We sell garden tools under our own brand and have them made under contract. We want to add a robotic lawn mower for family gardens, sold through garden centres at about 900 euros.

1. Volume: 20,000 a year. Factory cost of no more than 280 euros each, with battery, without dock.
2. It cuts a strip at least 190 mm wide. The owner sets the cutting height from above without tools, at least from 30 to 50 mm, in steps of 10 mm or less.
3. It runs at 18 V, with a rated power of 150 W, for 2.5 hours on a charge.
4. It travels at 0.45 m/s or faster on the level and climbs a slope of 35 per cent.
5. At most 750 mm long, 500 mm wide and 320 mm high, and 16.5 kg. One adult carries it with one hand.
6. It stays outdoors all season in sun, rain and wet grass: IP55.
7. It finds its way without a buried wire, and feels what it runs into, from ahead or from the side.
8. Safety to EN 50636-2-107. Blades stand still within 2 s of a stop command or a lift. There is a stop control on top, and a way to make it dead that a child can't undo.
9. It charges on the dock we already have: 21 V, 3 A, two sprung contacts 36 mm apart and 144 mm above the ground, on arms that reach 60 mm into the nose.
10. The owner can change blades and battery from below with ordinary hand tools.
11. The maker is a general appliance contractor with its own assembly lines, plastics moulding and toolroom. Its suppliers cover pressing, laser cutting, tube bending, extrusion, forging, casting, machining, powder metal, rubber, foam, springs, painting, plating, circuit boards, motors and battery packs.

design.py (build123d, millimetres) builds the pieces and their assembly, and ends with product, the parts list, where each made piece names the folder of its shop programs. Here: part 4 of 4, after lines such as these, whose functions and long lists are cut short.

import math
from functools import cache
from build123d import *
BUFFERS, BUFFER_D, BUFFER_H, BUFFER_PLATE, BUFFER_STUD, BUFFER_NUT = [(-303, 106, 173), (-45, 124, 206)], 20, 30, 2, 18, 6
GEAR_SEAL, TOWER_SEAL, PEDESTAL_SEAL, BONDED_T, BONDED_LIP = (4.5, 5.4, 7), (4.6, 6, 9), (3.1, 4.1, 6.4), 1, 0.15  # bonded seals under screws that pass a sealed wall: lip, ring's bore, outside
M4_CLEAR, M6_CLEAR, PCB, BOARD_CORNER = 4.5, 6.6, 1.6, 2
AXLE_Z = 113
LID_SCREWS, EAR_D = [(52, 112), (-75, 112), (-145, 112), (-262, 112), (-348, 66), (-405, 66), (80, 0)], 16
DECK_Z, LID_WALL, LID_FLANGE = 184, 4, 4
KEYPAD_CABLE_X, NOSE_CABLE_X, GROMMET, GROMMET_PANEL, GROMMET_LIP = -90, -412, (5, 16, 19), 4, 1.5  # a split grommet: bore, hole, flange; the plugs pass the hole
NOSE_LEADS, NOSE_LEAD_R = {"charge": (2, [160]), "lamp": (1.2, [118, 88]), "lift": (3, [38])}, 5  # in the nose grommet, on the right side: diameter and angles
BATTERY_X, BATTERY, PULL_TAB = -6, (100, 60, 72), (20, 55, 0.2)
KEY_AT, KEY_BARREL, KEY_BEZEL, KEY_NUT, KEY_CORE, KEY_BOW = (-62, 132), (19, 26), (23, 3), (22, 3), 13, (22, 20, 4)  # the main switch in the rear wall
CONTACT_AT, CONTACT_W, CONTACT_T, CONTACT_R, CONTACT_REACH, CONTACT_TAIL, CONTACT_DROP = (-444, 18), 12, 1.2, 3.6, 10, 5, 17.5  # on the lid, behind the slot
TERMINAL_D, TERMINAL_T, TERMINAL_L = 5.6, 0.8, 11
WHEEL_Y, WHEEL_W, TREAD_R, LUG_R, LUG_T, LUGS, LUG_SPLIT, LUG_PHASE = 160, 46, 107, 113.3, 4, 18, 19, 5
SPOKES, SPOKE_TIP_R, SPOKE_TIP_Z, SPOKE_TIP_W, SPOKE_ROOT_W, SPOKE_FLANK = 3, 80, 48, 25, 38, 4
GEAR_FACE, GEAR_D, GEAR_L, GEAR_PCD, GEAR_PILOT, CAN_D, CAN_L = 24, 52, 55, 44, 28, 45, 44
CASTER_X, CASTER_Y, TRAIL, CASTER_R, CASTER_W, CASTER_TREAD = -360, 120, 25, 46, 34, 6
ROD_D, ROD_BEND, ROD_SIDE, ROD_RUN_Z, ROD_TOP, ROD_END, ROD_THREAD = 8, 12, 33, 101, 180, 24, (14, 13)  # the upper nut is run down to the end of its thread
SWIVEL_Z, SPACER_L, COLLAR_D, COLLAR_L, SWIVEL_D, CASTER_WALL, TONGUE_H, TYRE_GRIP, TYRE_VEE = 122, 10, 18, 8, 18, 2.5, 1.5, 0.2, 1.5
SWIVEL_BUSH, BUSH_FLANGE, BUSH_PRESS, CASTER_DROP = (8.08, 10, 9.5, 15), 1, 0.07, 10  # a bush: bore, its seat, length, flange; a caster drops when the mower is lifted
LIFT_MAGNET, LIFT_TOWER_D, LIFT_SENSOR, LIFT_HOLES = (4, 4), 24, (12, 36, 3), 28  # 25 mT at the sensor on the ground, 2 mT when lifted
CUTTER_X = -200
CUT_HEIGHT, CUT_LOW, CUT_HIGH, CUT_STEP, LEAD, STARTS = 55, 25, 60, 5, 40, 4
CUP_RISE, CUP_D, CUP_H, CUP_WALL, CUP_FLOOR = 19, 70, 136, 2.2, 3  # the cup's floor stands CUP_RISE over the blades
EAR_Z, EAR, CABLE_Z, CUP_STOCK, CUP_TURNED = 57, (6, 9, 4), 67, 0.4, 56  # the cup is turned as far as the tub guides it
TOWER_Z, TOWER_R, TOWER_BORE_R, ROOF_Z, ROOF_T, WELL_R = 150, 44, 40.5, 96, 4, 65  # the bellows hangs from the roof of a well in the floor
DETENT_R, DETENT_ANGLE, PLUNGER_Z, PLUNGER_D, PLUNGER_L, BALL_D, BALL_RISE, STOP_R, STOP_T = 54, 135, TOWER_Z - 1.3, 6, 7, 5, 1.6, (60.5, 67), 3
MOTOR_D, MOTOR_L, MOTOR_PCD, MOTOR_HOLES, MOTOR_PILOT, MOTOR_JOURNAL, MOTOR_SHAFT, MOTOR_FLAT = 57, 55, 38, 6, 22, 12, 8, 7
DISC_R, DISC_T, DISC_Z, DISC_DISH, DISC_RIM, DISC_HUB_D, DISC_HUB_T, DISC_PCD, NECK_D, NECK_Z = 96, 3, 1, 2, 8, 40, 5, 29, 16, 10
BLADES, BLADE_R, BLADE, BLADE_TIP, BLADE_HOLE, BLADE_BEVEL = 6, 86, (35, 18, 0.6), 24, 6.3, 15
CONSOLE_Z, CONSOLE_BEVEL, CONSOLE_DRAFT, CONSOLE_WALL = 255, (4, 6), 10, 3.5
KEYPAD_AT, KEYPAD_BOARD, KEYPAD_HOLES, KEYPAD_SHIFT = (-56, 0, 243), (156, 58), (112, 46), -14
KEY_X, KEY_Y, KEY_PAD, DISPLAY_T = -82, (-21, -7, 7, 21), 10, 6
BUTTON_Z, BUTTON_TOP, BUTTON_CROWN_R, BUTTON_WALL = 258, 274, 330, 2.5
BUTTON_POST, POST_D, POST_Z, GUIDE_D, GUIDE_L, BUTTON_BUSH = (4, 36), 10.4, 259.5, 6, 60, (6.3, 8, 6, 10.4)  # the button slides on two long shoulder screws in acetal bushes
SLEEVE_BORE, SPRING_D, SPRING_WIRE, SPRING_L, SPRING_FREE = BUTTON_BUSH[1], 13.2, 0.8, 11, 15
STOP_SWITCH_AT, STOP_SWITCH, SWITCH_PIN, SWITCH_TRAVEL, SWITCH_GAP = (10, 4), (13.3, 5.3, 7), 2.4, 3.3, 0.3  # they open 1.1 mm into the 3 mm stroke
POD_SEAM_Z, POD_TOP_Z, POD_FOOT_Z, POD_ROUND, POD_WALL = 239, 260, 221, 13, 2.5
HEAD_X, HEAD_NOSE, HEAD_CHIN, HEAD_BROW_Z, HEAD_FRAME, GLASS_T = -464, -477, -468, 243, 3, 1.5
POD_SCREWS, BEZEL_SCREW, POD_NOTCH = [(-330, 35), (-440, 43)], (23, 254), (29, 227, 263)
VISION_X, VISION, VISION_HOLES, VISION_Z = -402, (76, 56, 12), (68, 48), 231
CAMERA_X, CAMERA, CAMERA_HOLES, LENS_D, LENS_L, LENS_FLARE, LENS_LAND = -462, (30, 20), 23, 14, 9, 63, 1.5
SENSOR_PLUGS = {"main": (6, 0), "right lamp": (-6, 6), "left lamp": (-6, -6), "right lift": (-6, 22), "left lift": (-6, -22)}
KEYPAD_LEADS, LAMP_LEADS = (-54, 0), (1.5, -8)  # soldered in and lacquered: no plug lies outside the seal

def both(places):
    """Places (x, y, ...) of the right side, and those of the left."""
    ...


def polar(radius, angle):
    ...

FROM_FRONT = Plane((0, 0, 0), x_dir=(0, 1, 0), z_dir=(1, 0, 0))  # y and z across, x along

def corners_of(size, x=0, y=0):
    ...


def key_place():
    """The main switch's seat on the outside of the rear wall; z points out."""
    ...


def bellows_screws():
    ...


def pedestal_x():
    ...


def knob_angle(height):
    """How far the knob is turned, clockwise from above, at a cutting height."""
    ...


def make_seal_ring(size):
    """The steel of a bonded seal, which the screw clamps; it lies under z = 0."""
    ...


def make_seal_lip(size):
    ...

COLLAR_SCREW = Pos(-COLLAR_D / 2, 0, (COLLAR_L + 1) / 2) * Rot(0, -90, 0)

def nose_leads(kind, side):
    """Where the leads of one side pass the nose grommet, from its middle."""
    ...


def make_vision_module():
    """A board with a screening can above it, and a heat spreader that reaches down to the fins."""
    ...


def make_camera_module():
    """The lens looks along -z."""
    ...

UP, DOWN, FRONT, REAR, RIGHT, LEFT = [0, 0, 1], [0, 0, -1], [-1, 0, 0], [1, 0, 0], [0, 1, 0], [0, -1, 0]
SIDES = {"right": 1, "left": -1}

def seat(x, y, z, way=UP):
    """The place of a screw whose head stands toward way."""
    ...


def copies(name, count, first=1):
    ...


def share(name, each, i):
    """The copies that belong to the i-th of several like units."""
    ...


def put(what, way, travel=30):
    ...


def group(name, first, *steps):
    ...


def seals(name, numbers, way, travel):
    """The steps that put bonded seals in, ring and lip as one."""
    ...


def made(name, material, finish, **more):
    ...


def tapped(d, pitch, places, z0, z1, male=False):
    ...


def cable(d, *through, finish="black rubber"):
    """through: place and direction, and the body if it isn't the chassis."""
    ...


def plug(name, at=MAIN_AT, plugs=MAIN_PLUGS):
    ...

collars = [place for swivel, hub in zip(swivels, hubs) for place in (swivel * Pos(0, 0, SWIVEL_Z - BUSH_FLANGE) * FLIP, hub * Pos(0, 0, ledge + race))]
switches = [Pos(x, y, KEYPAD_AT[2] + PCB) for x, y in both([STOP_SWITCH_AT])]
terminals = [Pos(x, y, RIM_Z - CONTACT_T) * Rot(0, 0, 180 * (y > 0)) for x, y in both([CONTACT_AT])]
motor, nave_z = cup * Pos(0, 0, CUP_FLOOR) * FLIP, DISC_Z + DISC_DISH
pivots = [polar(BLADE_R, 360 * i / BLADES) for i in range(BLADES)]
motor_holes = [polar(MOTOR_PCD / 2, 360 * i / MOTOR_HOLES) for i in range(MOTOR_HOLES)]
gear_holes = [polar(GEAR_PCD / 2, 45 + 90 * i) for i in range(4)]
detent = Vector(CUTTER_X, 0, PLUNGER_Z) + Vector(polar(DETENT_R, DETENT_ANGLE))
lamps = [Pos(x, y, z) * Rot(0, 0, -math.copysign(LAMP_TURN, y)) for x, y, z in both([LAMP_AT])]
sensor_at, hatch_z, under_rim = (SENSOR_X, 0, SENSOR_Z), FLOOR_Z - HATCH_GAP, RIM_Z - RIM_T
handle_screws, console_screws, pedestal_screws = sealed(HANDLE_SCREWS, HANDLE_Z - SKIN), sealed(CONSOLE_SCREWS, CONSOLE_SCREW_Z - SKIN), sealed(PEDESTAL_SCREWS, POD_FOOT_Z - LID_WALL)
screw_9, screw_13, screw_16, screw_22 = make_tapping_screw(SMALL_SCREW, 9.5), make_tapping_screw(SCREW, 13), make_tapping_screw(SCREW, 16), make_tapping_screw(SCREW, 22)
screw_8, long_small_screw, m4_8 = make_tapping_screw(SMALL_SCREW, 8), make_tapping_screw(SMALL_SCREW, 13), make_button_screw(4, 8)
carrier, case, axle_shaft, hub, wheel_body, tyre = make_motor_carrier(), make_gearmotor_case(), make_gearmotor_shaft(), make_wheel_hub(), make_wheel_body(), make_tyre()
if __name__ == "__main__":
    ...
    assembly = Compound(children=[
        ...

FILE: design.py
        *[seat(HEAD_X + 11, side * BEZEL_SCREW[0], BEZEL_SCREW[1], REAR) * screw_9 for side in SIDES.values()],  # Bezel screw
        *[place * make_seal_ring(PEDESTAL_SEAL) for place in pedestal_screws],  # Pedestal seal ring
        *[place * make_seal_lip(PEDESTAL_SEAL) for place in pedestal_screws],  # Pedestal seal lip
        *[place * long_small_screw for place in pedestal_screws],  # Pedestal screw
        Pos(VISION_X, 0, VISION_Z) * make_vision_module(),  # Vision module-1
        *[seat(x, y, VISION_Z + PCB) * screw_8 for x, y in corners_of(VISION_HOLES, VISION_X)],  # Vision screw
        Pos(CAMERA_X, 0, POD_SEAM_Z) * FROM_FRONT.location * make_camera_module(),  # Camera module-1
        *[seat(CAMERA_X + PCB, side * CAMERA_HOLES / 2, POD_SEAM_Z, REAR) * screw_8 for side in SIDES.values()],  # Camera screw
    ])

    SILVER, GREY, CHARCOAL, BLACK, RED = "#c4c6ca paint", "#6a6c70 plastic", "#2e2f32 plastic", "#161617 plastic", "#d8170f plastic"
    GEARMOTOR = "brushless planetary gear motor 52 mm, 18 V 35 W, 70:1, 43 rpm, 4 N m, with Hall sensors"
    CUTTER = "brushless motor 57 mm, 18 V 75 W, 2800 rpm, sealed, with speed output, and a driver that brakes unless its release input is high"
    SEALED = "sealed ball bearing 608-2RS, 8 x 22 x 7"
    KEY_SWITCH = "key switch M19, 30 V 2 A, IP67, with seal, nut and leads; the key comes out when it is off"
    STOP = "sealed microswitch 13 x 5, normally closed, 30 V 0.1 A, IP67, 3.3 mm stroke, 1.2 N"
    BUFFER, PLUNGER = "bonded rubber mount 20 x 30, M6 stud over M6 socket, 40 Shore A", "press-in ball plunger 6 x 7, stainless, 6 to 12 N"
    standard = {  # machine screws are bought with a locking patch
        "TAPPING 4.2x13": ["Bracket screw", "Tail screw", "Hood screw"],
        "TAPPING 4.2x16": ["Lid screw", "Console screw", "Handle screw", "Hatch screw", "Carrier screw", "Skirt screw", "Comb screw"],
        "TAPPING 4.2x22": ["Cover screw"],
        "TAPPING 2.9x8": ["Sensor board screw", "Keypad screw", "Vision screw", "Camera screw"],
        "TAPPING 2.9x9.5": ["Main board screw", "Contact screw", "Lamp screw", "Pod screw", "Bezel screw", "Lift sensor screw"], "TAPPING 2.9x13": ["Pedestal screw", "Bellows screw"],
        "ISO4762 M4x10": ["Gearmotor screw"], "ISO4762 M6x16": ["Wheel screw"], "ISO7380 M4x8": ["Cutter motor screw", "Hub screw", "Disc screw"],
        "ISO7380 M4x12": ["Shield screw"], "ISO7380 M6x10": ["Buffer screw"], "ISO7040 M8": ["Caster nut"], "ISO4026 M4x5": ["Collar screw"],
        "INSERT M4x6": ["Blade insert"], "INSERT M5x8": ["Button insert"], "INSERT M6x8": ["Buffer insert"], "MAGNET 10x3": ["Body magnet"], "MAGNET 4x4": ["Lift magnet"],
        "BEARING 6001": ["Axle bearing outer ring", "Axle bearing inner ring"],
        "ORING 56x2": ["Carrier ring"], "ORING 18x2.5": ["Spindle ring"], "ORING 20x2": ["Pod ring"], "ORING 46x2": ["Motor ring"], "ORING 9x2": ["Knob ring"],
    }
    bought = lambda name, material, finish, grams, **more: {"bought": name, "material": material, "finish": finish, "grams": grams, **more}
    flat_end = lambda d, pitch, end: tapped(d, pitch, [(0, 0)], end, end - 2.5 * d)
    rod_ends = [((0, 0, ROD_TOP), (0, 0, ROD_TOP - ROD_THREAD[0])), ((TRAIL, -ROD_END, CASTER_R), (TRAIL, ROD_THREAD[1] - ROD_END, CASTER_R))]
    pieces = {
        **made("Tub", "PA6-GF30", BLACK), **made("Lid", "PA6-GF30", BLACK), **made("Lid seal", "silicone", "black rubber"), **made("Handle", "PA6-GF30", RED),
        **made("Battery hatch", "PA6-GF30", BLACK), **made("Hatch gasket", "foam", "black foam"), **made("Battery pad", "foam", "black foam"),
        **made("Charging contact", "phosphor bronze", "nickel"),
        **made("Main board", "FR4", "green"), **made("Keypad board", "FR4", "green"), **made("Sensor board", "FR4", "green"), **made("Lamp board", "FR4", "white"),
        **made("Motor carrier", "aluminium A380", "aluminium"), **made("Wheel hub", "sintered stainless steel", "steel"), **made("Wheel body", "PA6-GF30", RED), **made("Tyre", "TPU", "black rubber"),
        **made("Wheel cover", "ASA", CHARCOAL), **made("Wheel guard", "PP", BLACK), **made("Hub cap", "PP", RED),
        **made("Caster spindle", "stainless steel 304", "stainless steel", threads=[{"male": True, "d": ROD_D, "pitch": 1.25, "from": list(a), "to": list(b)} for a, b in rod_ends]),
        **made("Caster half", "PA6-GF30", BLACK), **made("Caster tyre", "TPU", "black rubber"),
        **made("Motor cup", "aluminium A380", "aluminium"), **made("Lift drum", "acetal (POM)", BLACK), **made("Blade shield", "PA6-GF30", BLACK), **made("Cutting disc", "PA6-GF30", BLACK),
        **made("Disc hub", "sintered stainless steel", "steel"), **made("Blade", "stainless steel 420", "stainless steel"), **made("Height knob", "ASA", "#505255 plastic"),
        **made("Console", "ASA", "#85868a plastic"), **made("Display window", "PC", "#34353a plastic"), **made("Dial ring", "PC", "#2f86e8 plastic"), **made("Stop button", "ASA", RED),
        **made("Button spring", "stainless steel 304", "stainless steel"), **made("Button bush", "acetal (POM)", BLACK),
        **made("Bellows", "rubber EPDM", "black rubber"), **made("Bellows ring", "PA6-GF30", BLACK),
        **made("Hood", "ASA", SILVER), **made("Cowl", "ASA", GREY), **made("Tail panel", "ASA", GREY), **made("Tail window", "PC", "#7c7e82 plastic"),
        **made("Tail bracket right", "structural steel S355", "black paint"), **made("Tail bracket left", "structural steel S355", "black paint"),
        **made("Light strip", "PC", "#e6f0ff plastic"), **made("Waist band", "ASA", CHARCOAL), **made("Skirt", "ASA", CHARCOAL), **made("Front comb", "PA6-GF30", RED),
        **made("Pod base", "aluminium A380", "#55565a paint"), **made("Pod top", "PC-ABS", SILVER), **made("Pod bezel", "PC-ABS", GREY), **made("Pod window", "PC", "#141518 plastic"),
        **{name: {"bought": size} for size, names in standard.items() for name in names},
        "Gearmotor case": bought(GEARMOTOR, "steel", "zinc steel", 1150, threads=tapped(4, 0.7, gear_holes, 0, -8)),
        "Gearmotor shaft": bought(GEARMOTOR, "hardened steel", "steel", 70, threads=flat_end(6, 1, axle_shaft.bounding_box().max.Z)),
        "Cutter stator": bought(CUTTER, "aluminium", "black paint", 657, threads=tapped(4, 0.7, motor_holes, 0, -8)),
        "Cutter rotor": bought(CUTTER, "hardened steel", "steel", 42, threads=flat_end(4, 0.7, CUP_RISE + CUP_FLOOR - nave_z - DISC_T - 0.5)),
        "Battery": bought("lithium-ion battery pack 5S3P 18650, 18 V 7.65 Ah, with protection, balancer, thermistor and their plugs", "plastic", "blue plastic", 1000),
        "Vision module": bought("vision computer module 5 V 3 W, with Wi-Fi, Bluetooth and heat spreader", "aluminium", "aluminium", 85),
        "Camera module": bought("colour camera module 140 degrees, with lens and flat cable", "plastic", BLACK, 6),
        "Display": bought("OLED display module 2 inch, 3.3 V, I2C", "glass", BLACK, 9),
        "Tilt sensor": bought("three-axis acceleration sensor 3 x 3 x 1, 3.3 V", "plastic", BLACK, 0.02),
        "Key pad": bought("conductive foam pad 10 x 10 x 8", "foam", "grey foam", 0.2),
        "Axle seal": bought("rotary shaft seal 12 x 24 x 7, type AS, nbr", "rubber", "black rubber", 4),
        "Key switch": bought(KEY_SWITCH, "zinc", "chrome", 30, threads=tapped(KEY_BARREL[0], 1, [(0, 0)], -1, -KEY_BARREL[1], True)), "Key": bought(KEY_SWITCH, "brass", "nickel", 22),
        "Key switch nut": bought("panel nut M19 x 1", "brass", "nickel", 3, threads=tapped(KEY_BARREL[0], 1, [(0, 0)], 0, -KEY_NUT[1])),
        "Stop switch": bought(STOP, "plastic", BLACK, 0.7), "Switch pin": bought(STOP, "plastic", "white plastic", 0.04),
        "Lift sensor": bought("flange-mount Hall switch 5 V, on at 13 mT, off at 5 mT, open collector, potted, IP67, with lead and plug", "plastic", BLACK, 3),
        "Swivel bush": bought("polymer flanged plain bearing 8 x 10 x 9.5, flange 15 x 1", "acetal (POM)", "grey plastic", 0.5),
        "Contact terminal": bought("crimp ring terminal M3, 1 mm2, tinned", "copper", "tin", 0.5),
        "Pull tab": bought("self-adhesive polyester strap 20 x 110 x 0.2", "plastic", "white plastic", 0.6, flexible=True),
        "Grommet": bought("split push-in sealing grommet with barb, 16 mm hole, for 5 mm cable", "rubber", "black rubber", 1.7, flexible=True),
        **{f"{name} seal {part}": bought(f"bonded seal {thread}, {size[0]} x {size[2]} x {BONDED_T}, nitrile", material, finish, weight)
           for name, thread, size, grams in (("Gearmotor", "M4", GEAR_SEAL, 0.12), ("Tower", "M4", TOWER_SEAL, 0.28), ("Pedestal", "M2.5", PEDESTAL_SEAL, 0.15))
           for part, material, finish, weight in (("ring", "zinc steel", "zinc steel", grams), ("lip", "rubber", "black", 0.01))},
        "Nose grommet": bought("split push-in sealing grommet with barb, 16 mm hole, with bores for two 3 mm, two 2 mm and four 1.2 mm leads", "rubber", "black rubber", 1.6, flexible=True),
        "Breather": bought("self-adhesive vent membrane 14 mm, ePTFE, IP67", "plastic", "white plastic", 0.05),
        "Drum pin": bought("grooved pin 5 x 10, grooved over half its length, ISO 8745, stainless", "stainless steel", "stainless steel", 1.5),
        "Button screw": bought("shoulder screw 6 x 60, M5, ISO 7379, stainless", "stainless steel", "stainless steel", 17.1, threads=tapped(5, 0.8, [(0, 0)], -2.4, -9.5, True)),
        "Buffer stud": bought(BUFFER, "zinc steel", "zinc steel", 8.6, threads=tapped(6, 1, [(0, 0)], BUFFER_H, BUFFER_H + BUFFER_STUD, True)),
        "Buffer rubber": bought(BUFFER, "rubber, 40 shore a", "black", 8.6, flexible=True),
        "Buffer foot": bought(BUFFER, "zinc steel", "zinc steel", 5.8, threads=tapped(6, 1, [(0, 0)], 0, BUFFER_NUT)),
        "Plunger sleeve": bought(PLUNGER, "stainless steel", "stainless steel", 0.6), "Plunger ball": bought(PLUNGER, "hardened steel", "steel", 0.5),
        "Caster bearing outer ring": bought(SEALED, "steel", "steel", 8), "Caster bearing inner ring": bought(SEALED, "steel", "steel", 4),
        "Caster spacer": bought("bearing spacer 8.2 x 12 x 10", "aluminium", "aluminium", 1.6),
        "Caster collar": bought("shaft collar 8 x 18 x 8 with bearing shoulder, M4", "stainless steel", "stainless steel", 11, threads=[{"male": False, "d": 4, "pitch": 0.7, "from": list(COLLAR_SCREW.position), "to": list((COLLAR_SCREW * Pos(0, 0, -5)).position)}]),
        "Blade screw": bought("mower blade shoulder screw M4 x 6, shoulder 6 x 1", "stainless steel", "stainless steel", 2.4, threads=tapped(4, 0.7, [(0, 0)], 0, -6, True)),
        "Wheel washer": bought("large or penny washer ISO7093 M6, 18 x 1.6, zinc steel", "mild steel", "zinc steel", 2.8),
        "Hub washer": bought("large or penny washer ISO7093 M4, 12 x 1, zinc steel", "mild steel", "zinc steel", 0.8),
    }

    bodies = {
        "chassis": ["Tub-1"],
        "key": ["Key-1"],
        "knob": ["Lift drum-1", "Knob ring-1", "Height knob-1", *copies("Drum pin", STARTS)],
        "detent": ["Plunger ball-1"],
        "lift": ["Motor cup-1", "Grommet-2", "Motor ring-1", "Cutter stator-1", "Blade shield-1", *copies("Cutter motor screw", 3), *copies("Shield screw", 3)],
        "disc": ["Cutter rotor-1", "Disc hub-1", "Hub washer-1", "Hub screw-1", "Cutting disc-1", *copies("Disc screw", 3), *copies("Blade insert", BLADES), *copies("Blade screw", BLADES)],
        "stop button": ["Stop button-1", *copies("Button insert", 2), *copies("Button screw", 2)],
        **{f"stop switch {i}": [f"Switch pin-{i}"] for i in (1, 2)},
        **{f"blade {i}": [f"Blade-{i}"] for i in range(1, BLADES + 1)},
    }
    cutter, key_way = [CUTTER_X, 0, CUT_HEIGHT], list(key_place().z_axis.direction)
    joints = [
        {"name": "knob", "type": "hinge", "on": "chassis", "moves": "knob", "at": [CUTTER_X, 0, TOWER_Z], "axis": DOWN, "range": [knob_angle(CUT_LOW), knob_angle(CUT_HIGH)], "holds_by": ["Plunger ball-1", "Lift drum-1"]},
        {"name": "detent", "type": "slide", "on": "chassis", "moves": "detent", "at": list(detent), "axis": DOWN, "range": [0, BALL_RISE]},
        {"name": "lift", "type": "slide", "on": "chassis", "moves": "lift", "at": cutter, "axis": UP, "range": [CUT_LOW - CUT_HEIGHT, CUT_HIGH - CUT_HEIGHT]},
        {"name": "disc", "type": "hinge", "on": "lift", "moves": "disc", "at": cutter, "axis": UP},
        {"name": "stop button", "type": "slide", "on": "chassis", "moves": "stop button", "at": [BUTTON_POST[0], 0, BUTTON_Z], "axis": DOWN, "range": [0, BUTTON_Z - CONSOLE_Z]},
        *({"name": f"stop switch {i}", "type": "slide", "on": "chassis", "moves": f"stop switch {i}", "at": list(place.position), "axis": DOWN, "range": [0, SWITCH_TRAVEL]} for i, place in enumerate(switches, 1)),
        {"name": "key", "type": "hinge", "on": "chassis", "moves": "key", "at": list(key_place().position), "axis": key_way, "range": [0, 90], "holds_by": ["Key-1", "Key switch-1"]},
        *({"name": f"blade {i}", "type": "hinge", "on": "disc", "moves": f"blade {i}", "at": [CUTTER_X + x, y, CUT_HEIGHT], "axis": UP} for i, (x, y) in enumerate(pivots, 1)),
    ]
    joins = [
        ["Plunger sleeve-1", "Tub-1", "press"], ["Height knob-1", "Lift drum-1", "press"], ["Battery pad-1", "Battery-1", "glue"], ["Pull tab-1", "Battery-1", "glue"],
        ["Display window-1", "Console-1", "glue"], ["Dial ring-1", "Console-1", "glue"], ["Tail window-1", "Tail panel-1", "glue"], ["Light strip-1", "Waist band-1", "glue"], ["Pod window-1", "Pod bezel-1", "glue"],
        ["Display-1", "Keypad board-1", "solder"], ["Tilt sensor-1", "Main board-1", "solder"],
        ["Grommet-1", "Lid-1", "snap"], ["Grommet-2", "Motor cup-1", "snap"], ["Grommet-3", "Pod base-1", "snap"], ["Nose grommet-1", "Lid-1", "snap"], ["Breather-1", "Lid-1", "glue"],
        ["Pod top-1", "Pod base-1", "glue"], ["Pod bezel-1", "Pod base-1", "glue"], ["Pod bezel-1", "Pod top-1", "glue"],  # a bead of soft sealant, which lets the pod be opened
        *([name, to, how] for names, to, how in (
            (copies("Drum pin", STARTS), "Lift drum-1", "press"),  # their grooves bite into the drum
            (copies("Blade insert", BLADES), "Cutting disc-1", "press"), (copies("Buffer insert", 4), "Hood-1", "press"), (copies("Button insert", 2), "Stop button-1", "press"),  # knurled, and melted in
            (copies("Swivel bush", 4), "Tub-1", "press"), (copies("Button bush", 4), "Console-1", "press"), (copies("Stop switch", 2), "Keypad board-1", "solder"),
            (copies("Body magnet", 2), "Hood-1", "glue"), (copies("Key pad", len(KEY_Y)), "Keypad board-1", "glue")) for name in names),
    ]
    bearing = lambda i: [f"Caster bearing outer ring-{i}", f"Caster bearing inner ring-{i}"]
    units, fit_units, fit_wheels = [], [], []
    for i, (name, side) in enumerate(SIDES.items(), 1):
        out, inward, first = [0, side, 0], [0, -side, 0], 4 * i - 3
        bodies[f"{name} wheel"] = [f"{piece}-{i}" for piece in ("Gearmotor shaft", "Axle bearing inner ring", "Wheel hub", "Wheel body", "Tyre", "Wheel cover", "Wheel guard", "Wheel washer", "Wheel screw", "Hub cap")] + share("Cover screw", SPOKES, i)
        bodies[f"{name} caster"] = [f"Caster spindle-{i}", f"Lift magnet-{i}", *share("Caster bearing inner ring", 2, i), f"Caster spacer-{i}", *share("Caster collar", 2, i), *share("Collar screw", 2, i), *share("Caster nut", 2, i)]
        bodies[f"{name} caster wheel"] = [*share("Caster half", 2, i), f"Caster tyre-{i}", *share("Caster bearing outer ring", 2, i)]
        joints += [
            {"name": f"{name} wheel", "type": "hinge", "on": "chassis", "moves": f"{name} wheel", "at": [0, side * WHEEL_Y, AXLE_Z], "axis": LEFT},
            {"name": f"{name} caster", "type": "turn-slide", "on": "chassis", "moves": f"{name} caster", "at": [CASTER_X, side * CASTER_Y, SWIVEL_Z], "axis": DOWN, "range": {"slide": [0, CASTER_DROP]}, "holds_by": "load", "lifted": True},
            {"name": f"{name} caster wheel", "type": "hinge", "on": f"{name} caster", "moves": f"{name} caster wheel", "at": [CASTER_X + TRAIL, side * CASTER_Y, CASTER_R], "axis": LEFT},
        ]
        near, far = share("Caster half", 2, i)
        joins += [
            [f"Lift magnet-{i}", f"Caster spindle-{i}", "glue"], [f"Axle seal-{i}", f"Motor carrier-{i}", "press"],
            [f"Axle bearing inner ring-{i}", f"Gearmotor shaft-{i}", "glue"],  # slid on by hand against a setting gauge, with anaerobic retaining compound, so that no press force passes through the gearbox
            [f"Tyre-{i}", f"Wheel body-{i}", "overmould"], [f"Hub cap-{i}", f"Wheel cover-{i}", "snap"], [f"Caster tyre-{i}", near, "press"],
            [near, far, "weld"],  # ultrasonic, along the tongues
            *([ring_name, to, "press"] for ring_name, to in zip(share("Caster bearing outer ring", 2, i), (far, near))),  # a light push; ledge, collar and nut keep them in
        ]
        units += [
            group(f"{name} caster wheel", near, put(f"Caster tyre-{i}", LEFT, 50), put(far, LEFT), put(bearing(2 * i), RIGHT), put(f"Caster spacer-{i}", LEFT), put(bearing(2 * i - 1), LEFT)),
            group(f"{name} caster", f"Caster spindle-{i}", put(f"Lift magnet-{i}", UP), put(f"Caster collar-{2 * i - 1}", UP, 80), put(f"Caster collar-{2 * i}", LEFT, 60),
                  *(put(f"Collar screw-{k}", list((collars[k - 1] * COLLAR_SCREW).z_axis.direction), 12) for k in (2 * i - 1, 2 * i)), put(f"@{name} caster wheel", LEFT, 70), put(f"Caster nut-{2 * i}", LEFT)),
            group(f"{name} gearmotor", [f"Gearmotor case-{i}", f"Gearmotor shaft-{i}"], put([f"Axle bearing outer ring-{i}", f"Axle bearing inner ring-{i}"], out, 60)),
            group(f"{name} drive", f"Motor carrier-{i}", put(f"Axle seal-{i}", inward, 70), put(f"@{name} gearmotor", inward, 100), *seals("Gearmotor seal", range(first, first + 4), out, 50), put(share("Gearmotor screw", 4, i), out, 50), put(f"Carrier ring-{i}", inward, 90)),
            group(f"{name} wheel", f"Wheel body-{i}", put(f"Tyre-{i}", out, 60), put(f"Wheel hub-{i}", inward, 60), put(f"Wheel guard-{i}", inward, 40), put(f"Wheel cover-{i}", out), put(share("Cover screw", SPOKES, i), inward, 60)),
        ]
        fit_units += [
            put(f"Swivel bush-{2 * i - 1}", DOWN), put(f"Swivel bush-{2 * i}", UP), put(f"@{name} caster", DOWN, 140), put(f"Caster nut-{2 * i - 1}", UP),
            put(f"@{name} drive", out, 100), put(share("Carrier screw", 4, i), out),
        ]
        fit_wheels += [put(f"@{name} wheel", out, 80), put(f"Wheel washer-{i}", out), put(f"Wheel screw-{i}", out, 40), put(f"Hub cap-{i}", out)]

    order = [
        *units,
        group("cutter", "Motor cup", put("Grommet-2", RIGHT), put("Motor ring", UP, 140), put(["Cutter stator", "Cutter rotor"], UP, 160), put(copies("Cutter motor screw", 3), DOWN), put("Lift drum", UP, 90), *(put(f"Drum pin-{i + 1}", [*polar(1, 45 + 360 * i / STARTS), 0], 25) for i in range(STARTS))),
        group("disc", "Cutting disc", put(copies("Blade insert", BLADES), DOWN), put(copies("Blade", BLADES), DOWN), put(copies("Blade screw", BLADES), DOWN)),
        group("keypad", "Keypad board", put("Display", UP), put(copies("Key pad", len(KEY_Y)), UP), *(put([f"Stop switch-{i}", f"Switch pin-{i}"], UP) for i in (1, 2))),
        group("button", "Stop button", put(copies("Button insert", 2), DOWN)),
        group("main board", "Main board", put("Tilt sensor", UP)),
        group("console", "Console", put("Display window", UP), put("Dial ring", UP), put(copies("Button bush", 4)[::2], DOWN), put(copies("Button bush", 4)[1::2], UP), put(copies("Button spring", 2), UP), put("@button", UP, 40), put(copies("Button screw", 2), DOWN, 100),
              put("@keypad", DOWN, 80), put(copies("Keypad screw", 4), DOWN, 80)),
        group("band", "Waist band", put(copies("Lamp board", 2), UP), put(copies("Lamp screw", 2), UP), put("Light strip", UP)),
        group("tail", "Tail panel", put("Tail window", REAR)),
        *(group(f"buffer {i}", [f"Buffer stud-{i}", f"Buffer rubber-{i}", f"Buffer foot-{i}"]) for i in range(1, 5)),
        group("body", "Hood", put(copies("Buffer insert", 4), DOWN, 80), put(copies("Body magnet", 2), DOWN, 50), *(put(f"@buffer {i}", DOWN, 100) for i in range(1, 5)),
              put(["Tail bracket right", "Tail bracket left"], DOWN, 80), put(copies("Bracket screw", 4), DOWN, 90), put("Cowl", REAR, 150), put(copies("Bracket screw", 4, 5), DOWN, 90), put("@tail", REAR, 80), put(copies("Tail screw", 4), FRONT, 20),
              put("@band", DOWN, 80), put(copies("Hood screw", 6), DOWN, 90), put("Skirt", DOWN, 40), put(copies("Skirt screw", 6), DOWN, 110)),
        group("head", "Pod bezel", put("Pod window", FRONT), put("Camera module", REAR), put(copies("Camera screw", 2), REAR)),
        group("pod", "Pod base", put("Grommet-3", UP), put("Vision module", UP, 50), put(copies("Vision screw", 4), UP, 40), put("@head", FRONT), put(copies("Bezel screw", 2), REAR, 20), put("Pod top", REAR, 170), put(copies("Pod screw", 4), DOWN, 40)),

        group("top", "Lid", put(["Grommet-1", "Nose grommet", "Breather"], UP), put("Spindle ring", DOWN, 80), put("Sensor board", DOWN, 40), put(copies("Sensor board screw", 2), DOWN, 40),
              put(copies("Lift sensor", 2), UP), put(copies("Lift sensor screw", 4), UP), put(copies("Charging contact", 2), DOWN), put(copies("Contact terminal", 2), DOWN), put(copies("Contact screw", 2), DOWN), put("@console", UP, 80), *seals("Tower seal", range(5, 9), DOWN, 100), put(copies("Console screw", 4), DOWN, 100),
              put("Handle", UP, 50), *seals("Tower seal", range(1, 5), DOWN, 80), put(copies("Handle screw", 4), DOWN, 80), put("@body", UP, 240), put(copies("Buffer screw", 4), DOWN, 180), put("Pod ring", UP, 40), put("@pod", UP, 80), *seals("Pedestal seal", range(1, 5), DOWN, 180), put(copies("Pedestal screw", 4), DOWN, 180)),
        group("battery", "Battery", put("Battery pad", UP), put("Pull tab", RIGHT, 70)),
        group("hatch", "Battery hatch", put("Hatch gasket", UP)),
        {"put": ["Tub-1"]}, put(["Key switch", "Key"], key_way, 40), put("Key switch nut", [-v for v in key_way], 30), put(["Plunger sleeve", "Plunger ball"], UP), *fit_units,
        put("@main board", UP, 70), put(copies("Main board screw", 4), UP, 80), put("@cutter", UP, 120),
        put("Bellows", DOWN, 100), put("Bellows ring", DOWN, 100), put(copies("Bellows screw", len(bellows_screws())), DOWN, 110), put("Lid seal", UP),
        put("@top", UP, 240), put(copies("Lid screw", len(both(LID_SCREWS))), DOWN, 170), put("Knob ring", UP), put("Height knob", UP, 40),
        put("Front comb", DOWN, 100), put(copies("Comb screw", 4), DOWN, 120), put("@battery", DOWN, 160), put("@hatch", DOWN, 90), put(copies("Hatch screw", 4), DOWN, 100), *fit_wheels,
        put("Blade shield", DOWN, 80), put(copies("Shield screw", 3), DOWN, 90), put("Disc hub", DOWN, 80), put("Hub washer", DOWN, 70), put("Hub screw", DOWN, 80), put("@disc", DOWN, 70), put(copies("Disc screw", 3), DOWN, 80),
    ]

    # Rails. Battery: 18 V, 15 A fuse, battery cable, and a cable for its thermistor. The dock gives 21 V, 3 A through the contacts, the charge cable, a 5 A fuse, a switch, a shunt and a diode; the controller reads dock, current and heat.
    # Logic: through the key switch and its cable to the step-down converter, 5 V, 2 A; from that 3.3 V, 0.3 A, and a 3.3 V of its own for the keypad. With the key out nothing draws current, and no motor can be fed.
    # Motors: 18 V, 9 A, 18 A peak, behind the stop relay, which closes after a precharge; the controller reads the rail behind it. The 5 V of vision module, sensors and lamps is off in sleep.
    # Wheel motors and their Hall sensors: an MCT8316Z each (2 A, limited to 4 A), motor cables. Cutter: its own driver (5 A, 10 A peak), cutter cable with speed, release and tacho cores.
    # Stop button: two normally closed switches, keypad cable. One goes to the controller. The other clears a latch, which brakes all three motors at once (the disc stands within 1.1 s),
    # and 2 s later drops the stop relay, and two relays that short the wheel motors. Only a new start sets the latch again. Display, keys and ring light: keypad cable.
    # The controller reads the tilt sensor on the main board, and past 25 degrees clears the latch too.
    # Bump sensors on the sensor board, and the casters' lift sensors and the lamps, which hang on it through fuses: sensor cable. Vision module: 5 V, 0.6 A and a serial line, pod cable; camera: flat cable.
    # All plugs lie inside the seal, and each lead from the lid has a loop that lets it rise over 200 mm, so that a hand reaches them.
    window_z, nose_x = CUT_HEIGHT + CUP_RISE + CABLE_Z, NOSE_CABLE_X
    socket = lambda name: Vector(plug(name, sensor_at, SENSOR_PLUGS)) - Vector(0, 0, PCB)
    CORES = {1: "red rubber", -1: "black rubber"}
    cables = [
        cable(6, ((BATTERY_X - BATTERY[0] / 2, 22, 140), FRONT), ((-76, 4, 160), LEFT), ((-76, -20, 146), DOWN), (plug("battery"), DOWN), finish="red rubber"),  # its loop lets the pack out through the hatch, where it is unplugged
        *(cable(6, ((-CAN_D / 2, side * 50, AXLE_Z), FRONT), ((-58, side * 50, 142), FRONT), (plug(f"{name} motor"), DOWN)) for name, side in SIDES.items()),
        cable(5, ((CUTTER_X, 8, CUT_HEIGHT + CUP_RISE + CUP_FLOOR + MOTOR_L), (0, 0.7, 0.7), "lift"), ((CUTTER_X, 28, window_z), RIGHT, "lift"), ((CUTTER_X, 52, window_z), RIGHT, "lift"), ((-176, 80, 124), REAR), ((-150, 72, 132), (0.7, -0.7, 0)), (plug("cutter"), DOWN)),
        cable(2.5, ((BATTERY_X - BATTERY[0] / 2, 14, 128), FRONT), ((-72, 26, 150), UP), ((-88, 22, 150), DOWN), (plug("thermistor"), DOWN)),
        cable(3, ((key_place() * Pos(0, 0, -KEY_BARREL[1])).position, FRONT), ((0, -62, 148), FRONT), ((-60, -38, 150), FRONT), ((-82, -28, 132), DOWN), (plug("key"), DOWN)),
        cable(5, ((KEYPAD_AT[0] + KEYPAD_LEADS[0], 0, KEYPAD_AT[2]), DOWN), ((KEYPAD_CABLE_X, 0, DECK_Z + 5), DOWN), ((KEYPAD_CABLE_X, 0, DECK_Z - 8), DOWN),
              ((-98, -48, 160), LEFT), ((-115, -68, 156), FRONT), ((-131, -48, 145), RIGHT), ((-131, 40, 138), RIGHT), ((-116, 58, 146), REAR), ((-100, 40, 142), LEFT), (plug("keypad"), DOWN)),  # its loop passes under the drum's stop
        cable(5, (plug("vision"), UP), ((-175, -70, 130), FRONT), ((-260, -70, 130), FRONT), ((-340, -34, 124), FRONT), ((-385, -28, 124), FRONT), ((-404, -6, 126), RIGHT), ((-380, 14, 132), REAR), ((pedestal_x(), 0, 180), UP),
              ((pedestal_x(), 0, POD_FOOT_Z + GROMMET_PANEL + GROMMET_LIP), UP), ((VISION_X + VISION[0] / 2 - 9, 0, VISION_Z + 7), FRONT)),
        cable(0.5, ((VISION_X - VISION[0] / 2 + 9, 0, VISION_Z + 7), FRONT), ((CAMERA_X + PCB, 0, POD_SEAM_Z), FRONT), finish="orange plastic"),
        cable(4, (plug("sensor"), UP), ((-175, 66, 164), FRONT), ((-255, 66, 164), FRONT), ((-292, 44, 118), DOWN), ((-320, 34, 106), FRONT), ((-368, 30, 112), FRONT), ((-386, 24, 140), UP), (socket("main"), UP)),
        *(cable(NOSE_LEADS["charge"][0], ((place * Pos(0, TERMINAL_L, -1.6)).position, (0, -side, 0)), ((CONTACT_AT[0], side * 2, 164), UP), ((nose_x - 13, side * 2, 191), REAR), ((nose_x + x, y, DECK_Z + 2), DOWN), ((nose_x + x, y, 170), DOWN),
                ((-413, -14 + side * 1.3, 116), DOWN), ((-395, -32 + side * 1.3, 106), REAR), ((-330, -38 + side * 1.3, 106), REAR), ((-260, -78 + side * 1.3, 120), REAR), ((-175, -78 + side * 1.3, 120), REAR),
                ((-128, -85 + side * 1.3, 130), REAR), ((-109 - side * 1.3, -70, 134), RIGHT), ((-124, -55 - side * 1.3, 134), FRONT), (Vector(plug("charge")) - Vector(0, 2 * side), DOWN), finish=colour)
          for place, (side, colour) in zip(terminals, CORES.items()) for x, y in nose_leads("charge", side)),
        *(cable(NOSE_LEADS["lamp"][0], ((place * Pos(LAMP_LEADS[0] + 1.8 * core, LAMP_LEADS[1], PCB)).position, UP), ((-396 + core, side * 92, 194), (0, -side, 0)), ((-424 + core, side * 55, 189), (0, -side, 0)), ((-413 - core, side * 16, 192), (0, -side, 0)),
                *(((nose_x + x, y, z), DOWN) for z in (DECK_Z + 2, DECK_Z - 6)), ((-406, side * 6 + core, 160), REAR), (socket(f"{name} lamp") + Vector(0, core), UP), finish=colour)
          for place, (name, side) in zip(lamps, SIDES.items()) for (core, colour), (x, y) in zip(CORES.items(), nose_leads("lamp", side))),
        *(cable(NOSE_LEADS["lift"][0], ((CASTER_X, side * (CASTER_Y - LIFT_SENSOR[1] / 2), DECK_Z + 1.5), (0, -side, 0)), ((-376, side * 56, 186), FRONT), ((-405, side * 30, 187), (0, -side, 0)), ((-407, side * 12, 194), (0, -side, 0)),
                *(((nose_x + x, y, z), DOWN) for z in (DECK_Z + 2, DECK_Z - 8)), ((-403, side * 13, 152), (0, side, 0)), (socket(f"{name} lift"), UP))
          for name, side in SIDES.items() for x, y in nose_leads("lift", side)),
    ]

    product = {
        "name": "Robotic lawn mower", "yearly": 20000, "pieces": pieces, "bodies": bodies, "joins": joins, "joints": joints, "order": order, "cables": cables,
        "followers": [
            {"joint": "lift", "between": ["Motor cup-1", *copies("Drum pin", STARTS)], "pushed": True},  # a four-start screw of 40 mm lead, whose nut is the four pins
            {"joint": "detent", "between": ["Plunger ball-1", "Lift drum-1"], "toward": -1},
            *({"joint": f"stop switch {i}", "between": [f"Switch pin-{i}", "Stop button-1"], "toward": -1} for i in (1, 2)),
        ],
        "slings": [["Bellows-1", "chassis", "lift"]],
        "stops": [
            *({"joint": "knob", "at": knob_angle(height), "between": ["Lift drum-1", "Tub-1"]} for height in (CUT_LOW, CUT_HIGH)),
            {"joint": "stop button", "at": 0, "between": ["Button screw-1", "Button bush-1"]}, {"joint": "stop button", "at": BUTTON_Z - CONSOLE_Z, "between": ["Stop button-1", "Console-1"]},
            *({"joint": f"{name} caster.slide", "at": at, "between": [f"{piece}-{2 * i - 1}", f"Swivel bush-{2 * i - below}"]} for i, name in enumerate(SIDES, 1) for at, piece, below in ((0, "Caster collar", 1), (CASTER_DROP, "Caster nut", 0))),
        ],
        "springs": [{"copy": f"Button spring-{i}", "from": ["chassis", [x, y, CONSOLE_Z]], "to": ["stop button", [x, y, CONSOLE_Z + SPRING_L]]} for i, (x, y) in enumerate(both([BUTTON_POST]), 1)],
        "drives": [
            *({"joint": f"{name} wheel", "by": [f"Gearmotor case-{i}", f"Gearmotor shaft-{i}"], "rated": 4, "peak": 8, "speed": 43 * 6} for i, name in enumerate(SIDES, 1)),
            {"joint": "disc", "by": ["Cutter stator-1", "Cutter rotor-1"], "rated": 0.25, "peak": 0.6, "speed": 2800 * 6},
        ],
        "tools": [{"on": "Cutting disc-1", "at": cutter, "payload_kg": 0}],
        "rolls": {"along": FRONT, "wheels": [[f"{name} {wheel}", f"{tyre}-{i}"] for wheel, tyre in (("wheel", "Tyre"), ("caster wheel", "Caster tyre")) for i, name in enumerate(SIDES, 1)]},
        "show": [
            {"move": {"knob": knob_angle(35)}, "seconds": 1.2},
            {"light": True, "move": {"roll": 600, "disc": -2160}, "seconds": 2, "steady": True},
            {"move": {"right caster.turn": 180, "left caster.turn": -180, "roll": 300, "disc": -3600}, "seconds": 1.5},
            {"move": {"stop button": BUTTON_Z - CONSOLE_Z}, "seconds": 0.4},
            {"move": {"stop button": 0, "knob": 0}, "seconds": 1},
        ],
        "spec": {"size": [657, 445, 285], "grams": 14700, "volts": 18, "watts": 150, "ip": 55, "run_hours": 2.5},
    }
